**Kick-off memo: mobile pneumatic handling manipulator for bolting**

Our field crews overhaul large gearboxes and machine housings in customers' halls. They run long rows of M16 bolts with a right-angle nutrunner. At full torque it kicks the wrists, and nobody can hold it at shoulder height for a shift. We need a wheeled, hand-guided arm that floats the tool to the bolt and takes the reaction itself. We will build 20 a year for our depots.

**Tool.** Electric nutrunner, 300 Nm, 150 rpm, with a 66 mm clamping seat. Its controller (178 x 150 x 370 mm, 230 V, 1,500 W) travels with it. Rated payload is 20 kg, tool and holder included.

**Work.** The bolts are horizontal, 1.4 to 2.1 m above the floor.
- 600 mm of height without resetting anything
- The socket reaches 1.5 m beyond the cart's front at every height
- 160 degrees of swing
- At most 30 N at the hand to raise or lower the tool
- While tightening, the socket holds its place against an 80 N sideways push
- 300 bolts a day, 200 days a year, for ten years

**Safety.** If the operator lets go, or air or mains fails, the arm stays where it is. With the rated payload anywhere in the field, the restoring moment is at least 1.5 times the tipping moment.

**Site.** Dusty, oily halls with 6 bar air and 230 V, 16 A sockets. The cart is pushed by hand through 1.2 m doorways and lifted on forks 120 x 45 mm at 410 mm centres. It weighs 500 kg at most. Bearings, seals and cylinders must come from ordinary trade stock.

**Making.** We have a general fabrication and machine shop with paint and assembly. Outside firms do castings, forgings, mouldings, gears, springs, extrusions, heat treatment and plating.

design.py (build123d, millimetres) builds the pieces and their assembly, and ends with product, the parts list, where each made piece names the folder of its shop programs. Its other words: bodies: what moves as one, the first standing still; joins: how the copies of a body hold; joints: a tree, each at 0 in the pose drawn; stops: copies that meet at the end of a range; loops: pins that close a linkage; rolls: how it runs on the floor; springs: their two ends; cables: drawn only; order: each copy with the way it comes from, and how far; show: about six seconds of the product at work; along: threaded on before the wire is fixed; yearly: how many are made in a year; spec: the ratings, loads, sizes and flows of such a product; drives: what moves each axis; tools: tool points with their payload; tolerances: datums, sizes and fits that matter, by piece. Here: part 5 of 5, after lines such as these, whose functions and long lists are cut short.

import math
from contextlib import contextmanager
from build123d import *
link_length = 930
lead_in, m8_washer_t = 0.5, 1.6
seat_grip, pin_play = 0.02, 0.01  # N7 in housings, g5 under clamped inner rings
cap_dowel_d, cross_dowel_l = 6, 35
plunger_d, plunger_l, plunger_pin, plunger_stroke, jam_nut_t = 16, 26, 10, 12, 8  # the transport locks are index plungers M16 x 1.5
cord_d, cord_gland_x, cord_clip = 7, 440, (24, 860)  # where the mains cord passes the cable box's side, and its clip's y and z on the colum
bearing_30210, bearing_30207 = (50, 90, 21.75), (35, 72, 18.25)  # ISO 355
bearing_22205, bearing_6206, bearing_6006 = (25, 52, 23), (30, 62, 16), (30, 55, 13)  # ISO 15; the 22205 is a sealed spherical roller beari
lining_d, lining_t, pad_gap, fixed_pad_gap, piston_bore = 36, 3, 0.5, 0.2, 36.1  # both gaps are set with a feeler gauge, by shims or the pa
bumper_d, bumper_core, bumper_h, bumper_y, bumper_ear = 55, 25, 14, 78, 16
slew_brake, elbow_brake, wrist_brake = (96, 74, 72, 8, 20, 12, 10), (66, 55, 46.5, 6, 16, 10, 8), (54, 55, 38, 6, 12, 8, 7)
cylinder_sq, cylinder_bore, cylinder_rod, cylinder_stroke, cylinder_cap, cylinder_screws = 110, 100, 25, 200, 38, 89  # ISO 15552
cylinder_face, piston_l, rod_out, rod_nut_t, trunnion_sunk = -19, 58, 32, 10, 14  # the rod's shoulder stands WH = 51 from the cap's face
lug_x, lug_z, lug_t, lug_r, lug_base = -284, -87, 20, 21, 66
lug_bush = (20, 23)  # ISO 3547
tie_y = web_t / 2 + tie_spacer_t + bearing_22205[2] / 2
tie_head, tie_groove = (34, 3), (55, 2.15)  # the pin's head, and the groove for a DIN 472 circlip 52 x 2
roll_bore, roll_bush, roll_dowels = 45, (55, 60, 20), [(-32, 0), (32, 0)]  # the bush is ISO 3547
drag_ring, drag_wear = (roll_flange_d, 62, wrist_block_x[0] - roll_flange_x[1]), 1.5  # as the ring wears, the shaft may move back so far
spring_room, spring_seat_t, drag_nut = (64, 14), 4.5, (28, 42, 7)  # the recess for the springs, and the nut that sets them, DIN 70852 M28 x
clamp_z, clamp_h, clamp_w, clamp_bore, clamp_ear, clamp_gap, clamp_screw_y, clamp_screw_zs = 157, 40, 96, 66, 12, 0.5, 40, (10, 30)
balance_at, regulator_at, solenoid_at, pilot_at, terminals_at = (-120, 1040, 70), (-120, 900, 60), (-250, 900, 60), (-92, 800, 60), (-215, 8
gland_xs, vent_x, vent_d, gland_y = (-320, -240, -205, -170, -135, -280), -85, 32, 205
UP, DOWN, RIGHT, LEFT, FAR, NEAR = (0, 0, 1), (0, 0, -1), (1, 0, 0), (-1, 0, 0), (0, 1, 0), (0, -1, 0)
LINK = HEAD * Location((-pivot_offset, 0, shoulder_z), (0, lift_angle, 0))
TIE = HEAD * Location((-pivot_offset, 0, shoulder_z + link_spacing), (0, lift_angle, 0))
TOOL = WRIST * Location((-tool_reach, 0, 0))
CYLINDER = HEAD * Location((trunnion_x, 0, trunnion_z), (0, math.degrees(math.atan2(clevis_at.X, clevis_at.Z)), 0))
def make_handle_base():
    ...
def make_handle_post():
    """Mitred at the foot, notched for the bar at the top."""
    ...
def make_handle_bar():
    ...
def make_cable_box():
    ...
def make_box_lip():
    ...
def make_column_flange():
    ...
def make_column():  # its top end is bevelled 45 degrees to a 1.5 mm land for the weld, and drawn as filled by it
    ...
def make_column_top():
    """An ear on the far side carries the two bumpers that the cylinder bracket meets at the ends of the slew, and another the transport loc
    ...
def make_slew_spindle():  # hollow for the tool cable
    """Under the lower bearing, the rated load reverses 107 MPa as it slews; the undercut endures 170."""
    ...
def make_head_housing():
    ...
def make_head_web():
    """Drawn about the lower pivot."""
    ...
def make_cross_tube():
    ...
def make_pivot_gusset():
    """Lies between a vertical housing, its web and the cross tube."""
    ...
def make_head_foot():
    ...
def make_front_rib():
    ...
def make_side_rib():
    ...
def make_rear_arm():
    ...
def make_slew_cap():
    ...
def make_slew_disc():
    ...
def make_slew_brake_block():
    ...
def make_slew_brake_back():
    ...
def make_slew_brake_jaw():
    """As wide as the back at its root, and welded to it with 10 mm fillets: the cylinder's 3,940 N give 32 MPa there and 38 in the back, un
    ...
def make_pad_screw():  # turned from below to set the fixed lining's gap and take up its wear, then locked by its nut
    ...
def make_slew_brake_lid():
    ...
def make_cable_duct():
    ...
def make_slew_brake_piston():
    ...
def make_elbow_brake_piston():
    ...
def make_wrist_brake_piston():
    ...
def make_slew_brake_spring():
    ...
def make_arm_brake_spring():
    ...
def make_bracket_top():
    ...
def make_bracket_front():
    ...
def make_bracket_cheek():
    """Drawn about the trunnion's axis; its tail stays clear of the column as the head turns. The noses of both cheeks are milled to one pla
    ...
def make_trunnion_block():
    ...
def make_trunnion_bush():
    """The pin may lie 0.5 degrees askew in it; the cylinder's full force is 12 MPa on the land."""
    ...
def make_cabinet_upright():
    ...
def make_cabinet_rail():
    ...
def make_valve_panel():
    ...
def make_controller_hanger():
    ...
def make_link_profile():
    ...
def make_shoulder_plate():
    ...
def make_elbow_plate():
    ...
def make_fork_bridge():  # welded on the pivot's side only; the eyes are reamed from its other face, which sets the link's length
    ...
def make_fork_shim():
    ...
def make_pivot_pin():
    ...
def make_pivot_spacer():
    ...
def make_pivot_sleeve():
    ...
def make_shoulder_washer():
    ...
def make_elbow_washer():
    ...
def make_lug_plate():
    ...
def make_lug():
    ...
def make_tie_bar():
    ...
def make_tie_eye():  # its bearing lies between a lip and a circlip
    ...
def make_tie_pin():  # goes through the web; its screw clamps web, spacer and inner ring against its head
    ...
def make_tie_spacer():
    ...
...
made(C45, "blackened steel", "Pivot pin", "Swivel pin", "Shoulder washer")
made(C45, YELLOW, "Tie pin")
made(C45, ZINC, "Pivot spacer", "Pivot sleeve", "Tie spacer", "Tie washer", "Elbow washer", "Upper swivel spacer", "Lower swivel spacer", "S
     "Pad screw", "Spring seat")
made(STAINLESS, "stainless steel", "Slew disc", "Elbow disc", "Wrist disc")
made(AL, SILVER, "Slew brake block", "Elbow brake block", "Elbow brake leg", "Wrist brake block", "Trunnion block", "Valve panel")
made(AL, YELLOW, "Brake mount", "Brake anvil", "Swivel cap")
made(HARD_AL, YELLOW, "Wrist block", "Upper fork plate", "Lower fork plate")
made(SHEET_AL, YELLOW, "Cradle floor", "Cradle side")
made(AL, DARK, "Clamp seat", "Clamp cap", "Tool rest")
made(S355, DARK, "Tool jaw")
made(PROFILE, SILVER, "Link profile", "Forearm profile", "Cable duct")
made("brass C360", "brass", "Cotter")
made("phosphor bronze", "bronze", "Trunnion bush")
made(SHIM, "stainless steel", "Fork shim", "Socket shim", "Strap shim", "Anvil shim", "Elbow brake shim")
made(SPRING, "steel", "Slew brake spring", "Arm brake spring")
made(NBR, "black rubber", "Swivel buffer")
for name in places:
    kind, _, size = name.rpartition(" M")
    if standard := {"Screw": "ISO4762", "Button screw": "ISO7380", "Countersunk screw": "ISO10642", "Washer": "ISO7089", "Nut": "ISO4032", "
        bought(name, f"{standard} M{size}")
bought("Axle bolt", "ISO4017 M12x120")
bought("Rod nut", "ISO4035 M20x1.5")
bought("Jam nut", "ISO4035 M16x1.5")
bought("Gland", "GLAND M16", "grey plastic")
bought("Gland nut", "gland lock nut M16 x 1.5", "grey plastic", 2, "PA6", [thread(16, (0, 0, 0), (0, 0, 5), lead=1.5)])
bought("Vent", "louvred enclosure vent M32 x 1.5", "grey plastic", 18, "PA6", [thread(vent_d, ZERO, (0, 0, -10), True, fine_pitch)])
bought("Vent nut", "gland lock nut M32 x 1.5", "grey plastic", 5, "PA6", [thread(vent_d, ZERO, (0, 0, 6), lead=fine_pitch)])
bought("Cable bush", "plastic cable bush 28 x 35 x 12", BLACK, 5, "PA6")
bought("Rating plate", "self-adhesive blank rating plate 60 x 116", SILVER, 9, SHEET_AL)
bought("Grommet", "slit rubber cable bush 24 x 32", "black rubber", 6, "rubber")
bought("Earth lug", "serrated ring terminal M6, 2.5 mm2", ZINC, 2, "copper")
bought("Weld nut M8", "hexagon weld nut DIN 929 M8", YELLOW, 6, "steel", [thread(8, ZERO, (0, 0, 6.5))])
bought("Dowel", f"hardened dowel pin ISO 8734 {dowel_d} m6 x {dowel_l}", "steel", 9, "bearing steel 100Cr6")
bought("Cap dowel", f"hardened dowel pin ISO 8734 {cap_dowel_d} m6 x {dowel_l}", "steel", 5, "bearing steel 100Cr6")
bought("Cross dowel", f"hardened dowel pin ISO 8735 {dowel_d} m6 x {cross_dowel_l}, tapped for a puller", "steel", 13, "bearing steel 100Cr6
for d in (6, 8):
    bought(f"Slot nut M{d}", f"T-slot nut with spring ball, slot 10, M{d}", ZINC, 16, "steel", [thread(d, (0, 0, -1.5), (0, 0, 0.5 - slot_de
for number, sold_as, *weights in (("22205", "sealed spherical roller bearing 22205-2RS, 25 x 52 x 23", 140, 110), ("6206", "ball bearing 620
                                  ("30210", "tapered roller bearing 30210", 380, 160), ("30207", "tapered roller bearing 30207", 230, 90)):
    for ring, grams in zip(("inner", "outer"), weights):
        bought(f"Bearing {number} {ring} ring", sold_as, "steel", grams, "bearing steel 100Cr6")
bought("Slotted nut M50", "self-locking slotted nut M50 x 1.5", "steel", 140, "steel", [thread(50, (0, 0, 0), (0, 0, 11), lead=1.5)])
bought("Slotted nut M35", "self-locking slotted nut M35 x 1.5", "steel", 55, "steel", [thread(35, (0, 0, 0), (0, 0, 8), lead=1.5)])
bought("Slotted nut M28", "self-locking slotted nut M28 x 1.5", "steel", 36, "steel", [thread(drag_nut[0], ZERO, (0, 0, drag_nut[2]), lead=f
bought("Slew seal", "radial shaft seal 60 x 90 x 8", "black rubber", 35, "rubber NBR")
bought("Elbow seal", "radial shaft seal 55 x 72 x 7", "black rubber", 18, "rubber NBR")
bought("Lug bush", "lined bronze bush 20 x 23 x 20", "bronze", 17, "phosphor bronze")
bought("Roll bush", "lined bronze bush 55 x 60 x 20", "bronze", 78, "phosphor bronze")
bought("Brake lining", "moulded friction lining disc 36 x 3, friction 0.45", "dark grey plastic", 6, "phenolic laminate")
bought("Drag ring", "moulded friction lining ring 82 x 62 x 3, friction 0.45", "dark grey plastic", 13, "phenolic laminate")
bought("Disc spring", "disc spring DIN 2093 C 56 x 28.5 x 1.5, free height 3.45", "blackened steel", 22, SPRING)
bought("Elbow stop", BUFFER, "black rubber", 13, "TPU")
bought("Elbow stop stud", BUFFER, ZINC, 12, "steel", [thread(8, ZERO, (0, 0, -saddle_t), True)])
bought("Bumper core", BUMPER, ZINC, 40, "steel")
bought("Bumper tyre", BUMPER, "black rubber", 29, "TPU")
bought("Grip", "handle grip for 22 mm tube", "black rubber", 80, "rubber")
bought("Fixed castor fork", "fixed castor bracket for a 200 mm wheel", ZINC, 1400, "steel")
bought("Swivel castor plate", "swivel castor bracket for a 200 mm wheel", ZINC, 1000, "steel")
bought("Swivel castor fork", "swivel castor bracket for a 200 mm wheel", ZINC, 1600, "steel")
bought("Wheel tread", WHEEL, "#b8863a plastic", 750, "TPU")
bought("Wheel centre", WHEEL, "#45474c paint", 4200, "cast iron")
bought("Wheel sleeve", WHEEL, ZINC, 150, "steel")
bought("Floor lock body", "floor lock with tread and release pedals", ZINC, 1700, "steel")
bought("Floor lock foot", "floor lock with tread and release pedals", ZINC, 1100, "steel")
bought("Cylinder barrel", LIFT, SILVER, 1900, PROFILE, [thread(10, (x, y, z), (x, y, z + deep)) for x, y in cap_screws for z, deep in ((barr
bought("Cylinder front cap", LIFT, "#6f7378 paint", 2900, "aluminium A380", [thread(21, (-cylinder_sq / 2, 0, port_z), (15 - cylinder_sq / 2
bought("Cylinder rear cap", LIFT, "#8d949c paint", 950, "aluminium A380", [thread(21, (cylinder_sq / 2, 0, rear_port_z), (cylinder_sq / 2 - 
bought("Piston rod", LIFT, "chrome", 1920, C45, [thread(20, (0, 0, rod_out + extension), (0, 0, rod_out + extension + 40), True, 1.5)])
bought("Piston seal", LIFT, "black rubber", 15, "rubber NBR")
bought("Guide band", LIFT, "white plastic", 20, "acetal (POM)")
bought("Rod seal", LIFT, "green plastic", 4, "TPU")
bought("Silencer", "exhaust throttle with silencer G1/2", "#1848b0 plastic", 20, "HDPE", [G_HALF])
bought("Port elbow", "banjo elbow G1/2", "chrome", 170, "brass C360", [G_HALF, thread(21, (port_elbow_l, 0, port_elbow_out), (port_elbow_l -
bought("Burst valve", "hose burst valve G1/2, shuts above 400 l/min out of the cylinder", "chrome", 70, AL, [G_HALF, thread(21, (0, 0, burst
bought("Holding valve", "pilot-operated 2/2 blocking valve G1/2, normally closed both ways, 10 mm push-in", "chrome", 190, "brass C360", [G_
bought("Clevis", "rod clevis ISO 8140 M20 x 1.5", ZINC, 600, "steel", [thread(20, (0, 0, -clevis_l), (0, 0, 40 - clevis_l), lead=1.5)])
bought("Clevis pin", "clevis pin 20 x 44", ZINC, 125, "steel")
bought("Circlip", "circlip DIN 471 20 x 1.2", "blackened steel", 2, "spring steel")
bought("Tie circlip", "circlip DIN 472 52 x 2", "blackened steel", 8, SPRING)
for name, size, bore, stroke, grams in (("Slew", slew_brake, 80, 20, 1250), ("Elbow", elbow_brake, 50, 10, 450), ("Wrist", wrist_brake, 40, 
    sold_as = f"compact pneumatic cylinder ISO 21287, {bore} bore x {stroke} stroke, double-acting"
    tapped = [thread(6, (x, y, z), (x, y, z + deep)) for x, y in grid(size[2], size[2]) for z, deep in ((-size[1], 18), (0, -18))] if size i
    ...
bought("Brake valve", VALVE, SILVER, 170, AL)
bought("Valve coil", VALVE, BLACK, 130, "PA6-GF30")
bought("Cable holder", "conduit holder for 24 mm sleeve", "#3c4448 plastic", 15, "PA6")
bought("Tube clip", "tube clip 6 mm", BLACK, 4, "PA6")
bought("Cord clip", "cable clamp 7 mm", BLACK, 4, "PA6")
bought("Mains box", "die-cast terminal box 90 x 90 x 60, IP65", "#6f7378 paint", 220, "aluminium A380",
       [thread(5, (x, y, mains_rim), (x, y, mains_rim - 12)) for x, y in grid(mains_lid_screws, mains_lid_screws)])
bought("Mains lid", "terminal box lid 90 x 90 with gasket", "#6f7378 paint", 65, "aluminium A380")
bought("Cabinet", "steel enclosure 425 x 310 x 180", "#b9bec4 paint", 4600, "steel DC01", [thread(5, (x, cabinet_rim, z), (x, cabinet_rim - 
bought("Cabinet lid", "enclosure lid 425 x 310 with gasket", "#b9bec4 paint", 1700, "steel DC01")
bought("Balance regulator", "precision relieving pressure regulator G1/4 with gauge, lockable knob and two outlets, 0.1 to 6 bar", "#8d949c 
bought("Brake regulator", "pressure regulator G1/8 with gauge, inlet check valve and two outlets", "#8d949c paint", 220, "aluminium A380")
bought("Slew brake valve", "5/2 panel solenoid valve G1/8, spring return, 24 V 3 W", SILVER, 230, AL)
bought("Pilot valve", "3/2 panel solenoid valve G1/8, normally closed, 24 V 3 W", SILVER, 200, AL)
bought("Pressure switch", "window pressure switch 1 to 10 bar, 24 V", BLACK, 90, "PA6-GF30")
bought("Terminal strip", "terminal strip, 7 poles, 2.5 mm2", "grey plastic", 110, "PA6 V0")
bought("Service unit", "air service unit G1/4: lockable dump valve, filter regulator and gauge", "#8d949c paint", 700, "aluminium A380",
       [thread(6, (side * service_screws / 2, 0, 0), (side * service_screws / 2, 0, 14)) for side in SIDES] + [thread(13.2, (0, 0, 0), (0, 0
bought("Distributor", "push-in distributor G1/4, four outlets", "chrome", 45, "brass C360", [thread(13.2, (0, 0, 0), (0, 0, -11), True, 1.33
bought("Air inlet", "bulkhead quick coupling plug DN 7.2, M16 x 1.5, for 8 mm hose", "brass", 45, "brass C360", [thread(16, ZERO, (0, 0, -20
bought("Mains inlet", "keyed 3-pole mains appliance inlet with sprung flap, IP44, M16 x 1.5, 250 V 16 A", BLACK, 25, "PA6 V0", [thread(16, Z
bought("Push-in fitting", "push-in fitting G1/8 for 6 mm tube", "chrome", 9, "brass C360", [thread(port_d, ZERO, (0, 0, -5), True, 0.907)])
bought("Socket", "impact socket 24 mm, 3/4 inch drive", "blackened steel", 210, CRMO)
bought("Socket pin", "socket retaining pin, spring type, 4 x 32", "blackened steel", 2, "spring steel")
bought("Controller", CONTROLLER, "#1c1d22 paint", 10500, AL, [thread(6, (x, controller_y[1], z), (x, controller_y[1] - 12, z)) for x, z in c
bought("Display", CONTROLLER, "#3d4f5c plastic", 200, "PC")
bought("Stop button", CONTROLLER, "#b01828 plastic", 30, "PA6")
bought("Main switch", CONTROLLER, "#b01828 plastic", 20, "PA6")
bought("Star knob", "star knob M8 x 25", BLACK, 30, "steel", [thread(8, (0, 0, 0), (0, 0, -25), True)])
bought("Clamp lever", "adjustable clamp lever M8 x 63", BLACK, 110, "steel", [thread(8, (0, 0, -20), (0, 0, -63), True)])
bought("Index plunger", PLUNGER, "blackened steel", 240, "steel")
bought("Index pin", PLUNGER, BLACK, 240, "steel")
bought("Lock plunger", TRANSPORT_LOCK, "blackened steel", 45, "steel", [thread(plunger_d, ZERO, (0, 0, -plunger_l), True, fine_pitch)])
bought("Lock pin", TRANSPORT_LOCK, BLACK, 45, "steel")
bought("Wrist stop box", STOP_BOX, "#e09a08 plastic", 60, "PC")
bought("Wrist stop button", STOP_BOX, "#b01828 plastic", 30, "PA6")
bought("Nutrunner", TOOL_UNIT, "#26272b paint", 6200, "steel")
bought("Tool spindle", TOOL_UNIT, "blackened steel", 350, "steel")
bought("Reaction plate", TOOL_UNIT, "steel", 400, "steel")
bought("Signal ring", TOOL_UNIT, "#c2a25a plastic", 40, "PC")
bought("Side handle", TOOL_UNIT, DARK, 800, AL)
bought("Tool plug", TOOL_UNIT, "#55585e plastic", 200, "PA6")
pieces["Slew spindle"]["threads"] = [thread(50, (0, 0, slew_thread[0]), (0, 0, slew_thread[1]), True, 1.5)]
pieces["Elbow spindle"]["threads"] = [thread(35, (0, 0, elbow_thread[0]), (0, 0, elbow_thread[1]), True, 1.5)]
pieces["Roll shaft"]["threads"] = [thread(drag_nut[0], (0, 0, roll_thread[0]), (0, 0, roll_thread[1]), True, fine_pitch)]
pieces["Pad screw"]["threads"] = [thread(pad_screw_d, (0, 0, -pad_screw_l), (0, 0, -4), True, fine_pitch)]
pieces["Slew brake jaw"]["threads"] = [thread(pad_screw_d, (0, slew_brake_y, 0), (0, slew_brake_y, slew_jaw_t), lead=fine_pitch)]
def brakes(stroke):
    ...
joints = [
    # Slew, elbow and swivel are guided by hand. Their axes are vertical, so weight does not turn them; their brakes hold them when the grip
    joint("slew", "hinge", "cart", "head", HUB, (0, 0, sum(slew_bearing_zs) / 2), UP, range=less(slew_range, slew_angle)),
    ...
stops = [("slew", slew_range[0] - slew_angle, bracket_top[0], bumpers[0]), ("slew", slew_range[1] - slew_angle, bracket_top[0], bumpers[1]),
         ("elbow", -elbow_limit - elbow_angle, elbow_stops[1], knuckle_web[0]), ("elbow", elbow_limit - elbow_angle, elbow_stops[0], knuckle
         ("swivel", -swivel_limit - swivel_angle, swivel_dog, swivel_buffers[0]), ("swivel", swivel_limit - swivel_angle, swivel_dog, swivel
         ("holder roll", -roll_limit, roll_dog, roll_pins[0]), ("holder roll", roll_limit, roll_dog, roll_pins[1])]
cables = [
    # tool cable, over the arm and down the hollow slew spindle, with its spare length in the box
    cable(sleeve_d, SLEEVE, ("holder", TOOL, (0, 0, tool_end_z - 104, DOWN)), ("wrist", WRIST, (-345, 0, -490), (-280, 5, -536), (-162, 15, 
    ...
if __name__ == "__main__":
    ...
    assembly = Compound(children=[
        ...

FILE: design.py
        *copies("Swivel castor fork", make_swivel_fork()),  # Swivel castor fork
        *copies("Floor lock body", make_lock_body()),  # Floor lock body
        *copies("Floor lock foot", make_lock_foot()),  # Floor lock foot
        *copies("Screw M8x16", make_screw(8, 16)),  # Screw M8x16
        *copies("Handle base", make_handle_base()),  # Handle base
        *copies("Handle post", make_handle_post()),  # Handle post
        *copies("Handle bar", make_handle_bar()),  # Handle bar
        *copies("Cable box", make_cable_box()),  # Cable box
        *copies("Box lip", make_box_lip()),  # Box lip
        *copies("Button screw M8x25", make_button_screw(8, 25)),  # Button screw M8x25
        *copies("Grip", make_grip()),  # Grip
        *copies("Column flange", make_column_flange()),  # Column flange
        *copies("Column", make_column()),  # Column
        *copies("Column top", make_column_top()),  # Column top
        *copies("Cable bush", make_cable_bush()),  # Cable bush
        *copies("Rating plate", make_rating_plate()),  # Rating plate
        *copies("Cord clip", make_tube_clip(cord_d)),  # Cord clip
        *copies("Lock plunger", make_plunger_body()),  # Lock plunger
        *copies("Lock pin", make_plunger_pin()),  # Lock pin
        *copies("Jam nut", make_nut(plunger_d, 24, jam_nut_t)),  # Jam nut
        *copies("Washer M12", make_ring(24, 13, 2.5)),  # Washer M12
        *copies("Screw M12x45", make_screw(12, 45)),  # Screw M12x45
        *copies("Slew spindle", make_slew_spindle()),  # Slew spindle
        *copies("Screw M8x30", make_screw(8, 30)),  # Screw M8x30
        *copies("Bumper core", make_ring(bumper_core, 12.2, bumper_h)),  # Bumper core
        *copies("Bumper tyre", make_bumper_tyre()),  # Bumper tyre
        *copies("Screw M12x30", make_screw(12, 30)),  # Screw M12x30
        *copies("Head housing", make_head_housing()),  # Head housing
        *copies("Head web", make_head_web()),  # Head web
        *copies("Head foot", make_head_foot()),  # Head foot
        *copies("Cross tube", make_cross_tube()),  # Cross tube
        *copies("Pivot gusset", make_pivot_gusset()),  # Pivot gusset
        *copies("Front rib", make_front_rib()),  # Front rib
        *copies("Side rib", make_side_rib()),  # Side rib
        *copies("Rear arm", make_rear_arm()),  # Rear arm
        *copies("Bearing 30210 inner ring", make_cone(bearing_30210)),  # Bearing 30210 inner ring
        *copies("Bearing 30210 outer ring", make_cup(bearing_30210)),  # Bearing 30210 outer ring
        *copies("Slew seal", make_shaft_seal(60, 90, 8)),  # Slew seal
        *copies("Pivot sleeve", make_pivot_sleeve()),  # Pivot sleeve
        *copies("Bearing 22205 inner ring", make_roller_set(bearing_22205)),  # Bearing 22205 inner ring
        *copies("Bearing 22205 outer ring", make_spherical_race(bearing_22205)),  # Bearing 22205 outer ring
        *copies("Pivot spacer", make_pivot_spacer()),  # Pivot spacer
        *copies("Tie pin", make_tie_pin()),  # Tie pin
        *copies("Slotted nut M50", make_slotted_nut(50, 70, 11)),  # Slotted nut M50
        *copies("Slew cap", make_slew_cap()),  # Slew cap
        *copies("Cap dowel", make_dowel(cap_dowel_d)),  # Cap dowel
        *copies("Button screw M6x20", make_button_screw(6, 20)),  # Button screw M6x20
        *copies("Bracket top", make_bracket_top()),  # Bracket top
        *copies("Bracket cheek", make_bracket_cheek()),  # Bracket cheek
        *copies("Bracket front", make_bracket_front()),  # Bracket front
        *copies("Cabinet upright", make_cabinet_upright()),  # Cabinet upright
        *copies("Cabinet rail", make_cabinet_rail()),  # Cabinet rail
        *copies("Earth lug", make_earth_lug()),  # Earth lug
        *copies("Button screw M6x8", make_button_screw(6, 8)),  # Button screw M6x8
        *copies("Screw M8x20", make_screw(8, 20)),  # Screw M8x20
        *copies("Cylinder barrel", make_barrel()),  # Cylinder barrel
        *copies("Piston rod", make_piston_rod()),  # Piston rod
        *copies("Cylinder front cap", make_front_cap()),  # Cylinder front cap
        *copies("Cylinder rear cap", make_rear_cap()),  # Cylinder rear cap
        *copies("Rod seal", make_ring(35, cylinder_rod - 1.2, 8)),  # Rod seal
        *copies("Piston seal", make_piston_ring(10, 1.4)),  # Piston seal
        *copies("Guide band", make_piston_ring(12, -0.04)),  # Guide band
        *copies("Screw M10x80", make_screw(10, 80)),  # Screw M10x80
        *copies("Screw M10x50", make_screw(10, 50)),  # Screw M10x50
        *copies("Silencer", make_silencer()),  # Silencer
        *copies("Port elbow", make_port_elbow()),  # Port elbow
        *copies("Burst valve", make_burst_valve()),  # Burst valve
        *copies("Holding valve", make_holding_valve()),  # Holding valve
        *copies("Rod nut", make_nut(20, 30, rod_nut_t)),  # Rod nut
        *copies("Clevis", make_clevis()),  # Clevis
        *copies("Trunnion block", make_trunnion_block()),  # Trunnion block
        *copies("Trunnion bush", make_trunnion_bush()),  # Trunnion bush
        *copies("Link profile", make_link_profile()),  # Link profile
        *copies("Slot nut M6", make_slot_nut(6)),  # Slot nut M6
        *copies("Slot nut M8", make_slot_nut(8)),  # Slot nut M8
        *copies("Lug plate", make_lug_plate()),  # Lug plate
        *copies("Lug", make_lug()),  # Lug
        *copies("Lug bush", make_ring(lug_bush[1] + 2 * seat_grip, lug_bush[0] + 0.04, lug_t)),  # Lug bush
        *copies("Button screw M8x20", make_button_screw(8, 20)),  # Button screw M8x20
        *copies("Tube clip", make_tube_clip()),  # Tube clip
        *copies("Button screw M6x12", make_button_screw(6, 12)),  # Button screw M6x12
        *copies("Cable holder", make_cable_holder()),  # Cable holder
        *copies("Fork bridge", make_fork_bridge()),  # Fork bridge
        *copies("Shoulder plate", make_shoulder_plate()),  # Shoulder plate
        *copies("Elbow plate", make_elbow_plate()),  # Elbow plate
        *copies("Fork shim", make_fork_shim()),  # Fork shim
        *copies("Knuckle housing", make_knuckle_housing()),  # Knuckle housing
        *copies("Knuckle web", make_knuckle_web()),  # Knuckle web
        *copies("Pivot pin", make_pivot_pin()),  # Pivot pin
        *copies("Shoulder washer", make_shoulder_washer()),  # Shoulder washer
        *copies("Elbow washer", make_elbow_washer()),  # Elbow washer
        *copies("Button screw M10x20", make_button_screw(10, 20)),  # Button screw M10x20
        *copies("Clevis pin", make_clevis_pin()),  # Clevis pin
        *copies("Circlip", make_circlip(25, 19, 1.2, 3)),  # Circlip
        *copies("Tie spacer", make_tie_spacer()),  # Tie spacer
        *copies("Tie bar", make_tie_bar()),  # Tie bar
        *copies("Tie eye", make_tie_eye()),  # Tie eye
        *copies("Tie circlip", make_circlip(tie_groove[0], 47, 2, 12)),  # Tie circlip
        *copies("Tie washer", make_tie_washer()),  # Tie washer
        *copies("Button screw M8x16", make_button_screw(8, 16)),  # Button screw M8x16
        *copies("Link cover", make_link_cover()),  # Link cover
        *copies("Link cover back", make_link_cover_back()),  # Link cover back
        *copies("Slew disc", make_slew_disc()),  # Slew disc
        *copies("Slew brake block", make_slew_brake_block()),  # Slew brake block
        *copies("Cross dowel", make_dowel(length=cross_dowel_l)),  # Cross dowel
        *copies("Washer M8", make_ring(16, 8.4, m8_washer_t)),  # Washer M8
        *copies("Screw M8x35", make_screw(8, 35)),  # Screw M8x35
        *copies("Slew brake cylinder", make_compact_cylinder(slew_brake)),  # Slew brake cylinder
        *copies("Slew brake rod", make_compact_rod(slew_brake)),  # Slew brake rod
        *copies("Push-in fitting", make_push_in_fitting()),  # Push-in fitting
        *copies("Slew brake spring", make_slew_brake_spring()),  # Slew brake spring
        *copies("Slew brake piston", make_slew_brake_piston()),  # Slew brake piston
        *copies("Slew piston shim", make_piston_shim(slew_brake)),  # Slew piston shim
        *copies("Brake lining", make_lining()),  # Brake lining
        *copies("Cable duct", make_cable_duct()),  # Cable duct
        *copies("Slew brake lid", make_slew_brake_lid()),  # Slew brake lid
        *copies("Grommet", make_grommet()),  # Grommet
        *copies("Screw M8x100", make_screw(8, 100)),  # Screw M8x100
        *copies("Screw M6x90", make_screw(6, 90)),  # Screw M6x90
        *copies("Slew brake back", make_slew_brake_back()),  # Slew brake back
        *copies("Slew brake jaw", make_slew_brake_jaw()),  # Slew brake jaw
        *copies("Pad screw", make_pad_screw()),  # Pad screw
        *copies("Screw M8x45", make_screw(8, 45)),  # Screw M8x45
        *copies("Bearing 30207 inner ring", make_cone(bearing_30207)),  # Bearing 30207 inner ring
        *copies("Bearing 30207 outer ring", make_cup(bearing_30207)),  # Bearing 30207 outer ring
        *copies("Elbow seal", make_shaft_seal(55, 72, 7)),  # Elbow seal
        *copies("Elbow spindle", make_elbow_spindle()),  # Elbow spindle
        *copies("Saddle seat", make_saddle_seat()),  # Saddle seat
        *copies("Countersunk screw M8x25", make_countersunk_screw(8, 25)),  # Countersunk screw M8x25
        *copies("Forearm profile", make_forearm_profile()),  # Forearm profile
        *copies("Brake valve", make_brake_valve()),  # Brake valve
        *copies("Valve coil", make_valve_coil()),  # Valve coil
        *copies("Screw M6x50", make_screw(6, 50)),  # Screw M6x50
        *copies("Brake mount", make_brake_mount()),  # Brake mount
        *copies("Screw M8x25", make_screw(8, 25)),  # Screw M8x25
        *copies("Elbow brake cylinder", make_compact_cylinder(elbow_brake)),  # Elbow brake cylinder
        *copies("Elbow brake rod", make_compact_rod(elbow_brake)),  # Elbow brake rod
        *copies("Arm brake spring", make_arm_brake_spring()),  # Arm brake spring
        *copies("Elbow brake piston", make_elbow_brake_piston()),  # Elbow brake piston
        *copies("Elbow piston shim", make_piston_shim(elbow_brake)),  # Elbow piston shim
        *copies("Elbow brake block", make_elbow_brake_block()),  # Elbow brake block
        *copies("Screw M6x100", make_screw(6, 100)),  # Screw M6x100
        *copies("Saddle lid", make_saddle_lid()),  # Saddle lid
        *copies("Saddle plate", make_saddle_plate()),  # Saddle plate
        *copies("Elbow stop", make_elbow_stop()),  # Elbow stop
        *copies("Elbow stop stud", make_elbow_stop_stud()),  # Elbow stop stud
        *copies("Button screw M8x30", make_button_screw(8, 30)),  # Button screw M8x30
        *copies("Button screw M6x10", make_button_screw(6, 10)),  # Button screw M6x10
        *copies("Slotted nut M35", make_slotted_nut(35, 52, 8)),  # Slotted nut M35
        *copies("Elbow disc", make_elbow_disc()),  # Elbow disc
        *copies("Elbow brake leg", make_elbow_brake_leg()),  # Elbow brake leg
        *copies("Elbow brake shim", make_elbow_brake_shim()),  # Elbow brake shim
        *copies("Elbow brake jaw", make_elbow_brake_jaw()),  # Elbow brake jaw
        *copies("Screw M6x35", make_screw(6, 35)),  # Screw M6x35
        *copies("Swivel housing", make_swivel_housing()),  # Swivel housing
        *copies("Swivel cheek", make_swivel_cheek()),  # Swivel cheek
        *copies("Upper strap", make_upper_strap()),  # Upper strap

        *copies("Lower strap", make_lower_strap()),  # Lower strap
        *copies("Swivel buffer", make_swivel_buffer()),  # Swivel buffer
        *copies("Socket shim", make_socket_shim()),  # Socket shim
        *copies("Strap shim", make_strap_shim()),  # Strap shim
        *copies("Anvil shim", make_anvil_shim()),  # Anvil shim
        *copies("Swivel pin", make_swivel_pin()),  # Swivel pin
        *copies("Bearing 6206 inner ring", make_inner_ring(bearing_6206)),  # Bearing 6206 inner ring
        *copies("Bearing 6206 outer ring", make_outer_ring(bearing_6206)),  # Bearing 6206 outer ring
        *copies("Brake anvil", make_brake_anvil()),  # Brake anvil
        *copies("Upper swivel spacer", make_upper_swivel_spacer()),  # Upper swivel spacer
        *copies("Lower swivel spacer", make_lower_swivel_spacer()),  # Lower swivel spacer
        *copies("Wrist block", make_wrist_block()),  # Wrist block
        *copies("Dowel", make_dowel()),  # Dowel
        *copies("Roll bush", make_ring(roll_bush[1] + 2 * seat_grip, roll_bush[0], roll_bush[2])),  # Roll bush
        *copies("Roll shaft", make_roll_shaft()),  # Roll shaft
        *copies("Drag ring", make_ring(*drag_ring)),  # Drag ring
        *copies("Disc spring", make_disc_spring()),  # Disc spring
        *copies("Spring seat", make_spring_seat()),  # Spring seat
        *copies("Slotted nut M28", make_slotted_nut(*drag_nut)),  # Slotted nut M28
        *copies("Bearing 6006 inner ring", make_inner_ring(bearing_6006)),  # Bearing 6006 inner ring
        *copies("Bearing 6006 outer ring", make_outer_ring(bearing_6006)),  # Bearing 6006 outer ring
        *copies("Cotter", make_cotter()),  # Cotter
        *copies("Clamp lever", make_clamp_lever()),  # Clamp lever
        *copies("Index plunger", make_index_body()),  # Index plunger
        *copies("Index pin", make_index_pin()),  # Index pin
        *copies("Wrist stop box", make_stop_box()),  # Wrist stop box
        *copies("Wrist stop button", make_stop_button()),  # Wrist stop button
        *copies("Button screw M5x16", make_button_screw(5, 16)),  # Button screw M5x16
        *copies("Upper fork plate", make_upper_fork_plate()),  # Upper fork plate
        *copies("Lower fork plate", make_lower_fork_plate()),  # Lower fork plate
        *copies("Shield foot", make_shield_foot()),  # Shield foot
        *copies("Wrist shield", make_wrist_shield()),  # Wrist shield
        *copies("Swivel cap", make_swivel_cap()),  # Swivel cap
        *copies("Button screw M10x30", make_button_screw(10, 30)),  # Button screw M10x30
        *copies("Button screw M5x25", make_button_screw(5, 25)),  # Button screw M5x25
        *copies("Wrist disc", make_wrist_disc()),  # Wrist disc
        *copies("Cradle floor", make_cradle_floor()),  # Cradle floor
        *copies("Cradle side", make_cradle_side()),  # Cradle side
        *copies("Wrist brake cylinder", make_compact_cylinder(wrist_brake)),  # Wrist brake cylinder
        *copies("Wrist brake rod", make_compact_rod(wrist_brake)),  # Wrist brake rod
        *copies("Wrist brake piston", make_wrist_brake_piston()),  # Wrist brake piston
        *copies("Wrist piston shim", make_piston_shim(wrist_brake)),  # Wrist piston shim
        *copies("Screw M6x20", make_screw(6, 20)),  # Screw M6x20
        *copies("Wrist brake block", make_wrist_brake_block()),  # Wrist brake block
        *copies("Screw M6x40", make_screw(6, 40)),  # Screw M6x40
        *copies("Screw M6x25", make_screw(6, 25)),  # Screw M6x25
        *copies("Holder base", make_holder_base()),  # Holder base
        *copies("Holder plate", make_holder_plate()),  # Holder plate
        *copies("Tool rest", make_tool_rest()),  # Tool rest
        *copies("Tool jaw", make_tool_jaw()),  # Tool jaw
        *copies("Button screw M8x40", make_button_screw(8, 40)),  # Button screw M8x40
        *copies("Clamp seat", make_clamp_seat()),  # Clamp seat
        *copies("Nutrunner", make_nutrunner()),  # Nutrunner
        *copies("Tool spindle", make_tool_spindle()),  # Tool spindle
        *copies("Reaction plate", make_reaction_plate()),  # Reaction plate
        *copies("Signal ring", make_ring(46, 36, tool_ring_z[1] - tool_ring_z[0])),  # Signal ring
        *copies("Side handle", make_side_handle()),  # Side handle
        *copies("Tool plug", make_tool_plug()),  # Tool plug
        *copies("Socket", make_socket()),  # Socket
        *copies("Socket pin", make_ring(4.02, 2.6, 32)),  # Socket pin
        *copies("Clamp cap", make_clamp_cap()),  # Clamp cap
        *copies("Cabinet", make_cabinet()),  # Cabinet
        *copies("Valve panel", make_valve_panel()),  # Valve panel
        *copies("Balance regulator", make_regulator(balance_at[2], 50)),  # Balance regulator
        *copies("Button screw M5x10", make_button_screw(5, 10)),  # Button screw M5x10
        *copies("Brake regulator", make_regulator(regulator_at[2], 42)),  # Brake regulator
        *copies("Slew brake valve", make_solenoid_valve((-8, 8))),  # Slew brake valve
        *copies("Pilot valve", make_solenoid_valve((0,))),  # Pilot valve
        *copies("Pressure switch", make_pressure_switch()),  # Pressure switch
        *copies("Terminal strip", make_terminals()),  # Terminal strip
        *copies("Gland", make_gland()),  # Gland
        *copies("Vent", make_vent()),  # Vent
        *copies("Gland nut", make_nut(16, 22, 5)),  # Gland nut
        *copies("Vent nut", make_nut(vent_d, 36, 6)),  # Vent nut
        *copies("Service unit", make_service_unit()),  # Service unit
        *copies("Distributor", make_distributor()),  # Distributor
        *copies("Cabinet lid", make_cabinet_lid()),  # Cabinet lid
        *copies("Controller", make_controller()),  # Controller
        *copies("Display", make_display()),  # Display
        *copies("Stop button", make_stop_button()),  # Stop button
        *copies("Main switch", make_main_switch()),  # Main switch
        *copies("Controller hanger", make_controller_hanger()),  # Controller hanger
        *copies("Weld nut M8", make_nut(8, 14, 6.5)),  # Weld nut M8
        *copies("Button screw M6x16", make_button_screw(6, 16)),  # Button screw M6x16
        *copies("Star knob", make_star_knob()),  # Star knob
        *copies("Air inlet", make_air_inlet()),  # Air inlet
        *copies("Mains inlet", make_mains_inlet()),  # Mains inlet
        *copies("Mains box", make_mains_box()),  # Mains box
        *copies("Mains lid", make_mains_lid()),  # Mains lid
        *copies("Nut M6", make_nut(6, 10, 5.2)),  # Nut M6
    ])

product = {
    "name": "Mobile pneumatic handling manipulator with nutrunner",
    "yearly": 20,
    "pieces": pieces,
    "bodies": bodies,
    "joins": joins,
    "joints": joints,
    "stops": [{"joint": name, "at": value, "between": [a, b]} for name, value, a, b in stops],
    "springs": springs,
    "loops": [{"between": ["tie", "knuckle"], "at": point(TIE, -link_length, tie_y, 0), "axis": toward(TIE, FAR)},
              {"between": ["rod", "link"], "at": point(LINK, lug_x, 0, lug_z), "axis": toward(LINK, FAR)}],
    # The hand moves the floating arm, and the lift's "brake" is the holding valve in the cylinder's port
    "drives": [{"joint": "lift", "by": lift_cylinder[:2], "rated": 1050, "peak": 1220, "speed": 30, "brake": True},
               {"joint": "spindle", "by": nutrunner[:2], "rated": 240, "peak": 300, "speed": 900},
               {"joint": "slew brake", "by": slew_cylinder, "rated": 2650, "peak": 2900, "speed": 50},
               {"joint": "elbow brake", "by": elbow_cylinder, "rated": 1030, "peak": 1130, "speed": 50},
               {"joint": "wrist brake", "by": wrist_cylinder, "rated": 650, "peak": 710, "speed": 50}],
    "tools": [{"on": clamp_seat[0], "at": point(TOOL, 0, 0, clamp_z + clamp_h / 2), "payload_kg": 20}],
    "rolls": {"along": RIGHT, "wheels": [[wheel, tread] for wheel, (_, _, tread) in axles.items()]},
    "cables": cables,
    # Dowel holes are reamed through both pieces while their screws hold them; the piece that comes off is then opened to its slip fit
    "tolerances": {"together": [["Head housing", "Slew cap"], ["Slew cap", "Slew disc"], ["Slew spindle", "Slew brake block"],
                                ["Wrist block", "Upper fork plate"], ["Wrist block", "Lower fork plate"], ["Roll shaft", "Holder base"]]},
    "order": open_groups[0],
    "show": [{"move": {**brakes(pad_gap), "index": index_stroke, "lever": 180}, "seconds": 0.3},
             {"move": {"holder roll": 90}, "seconds": 0.8},
             {"move": {**brakes(0), "index": 0, "lever": 0}, "seconds": 0.3},
             {"move": {"slew": 30, "elbow": 90, "lift": -20, "swivel": -46}, "seconds": 1.6},
             {"move": {"spindle": 1080, "slew": 30.4, "elbow": 88.6, "swivel": -45}, "seconds": 1.2, "steady": True},
             {"move": brakes(pad_gap), "seconds": 0.2},
             {"move": {"spindle": 1140}, "seconds": 0.3},
             {"move": brakes(0), "seconds": 0.2},
             {"move": {"slew": -15, "elbow": 0, "lift": 15, "swivel": 20}, "seconds": 1.6}],
    "spec": {"grams": 380000,
             "volts": 230, "watts": 1500,
             "flows": [{"of": "air", "bar": 6, "in": point(VALVES, 0, -21, holding_ports[0]), "out": point(CYLINDER, 0, 0, barrel_low + 10), "bore": 6}],
             "loads": [{"on": clamp_seat[0], "newtons": 200, "way": DOWN}, {"joint": "holder roll", "newton_metres": 300}]},
}
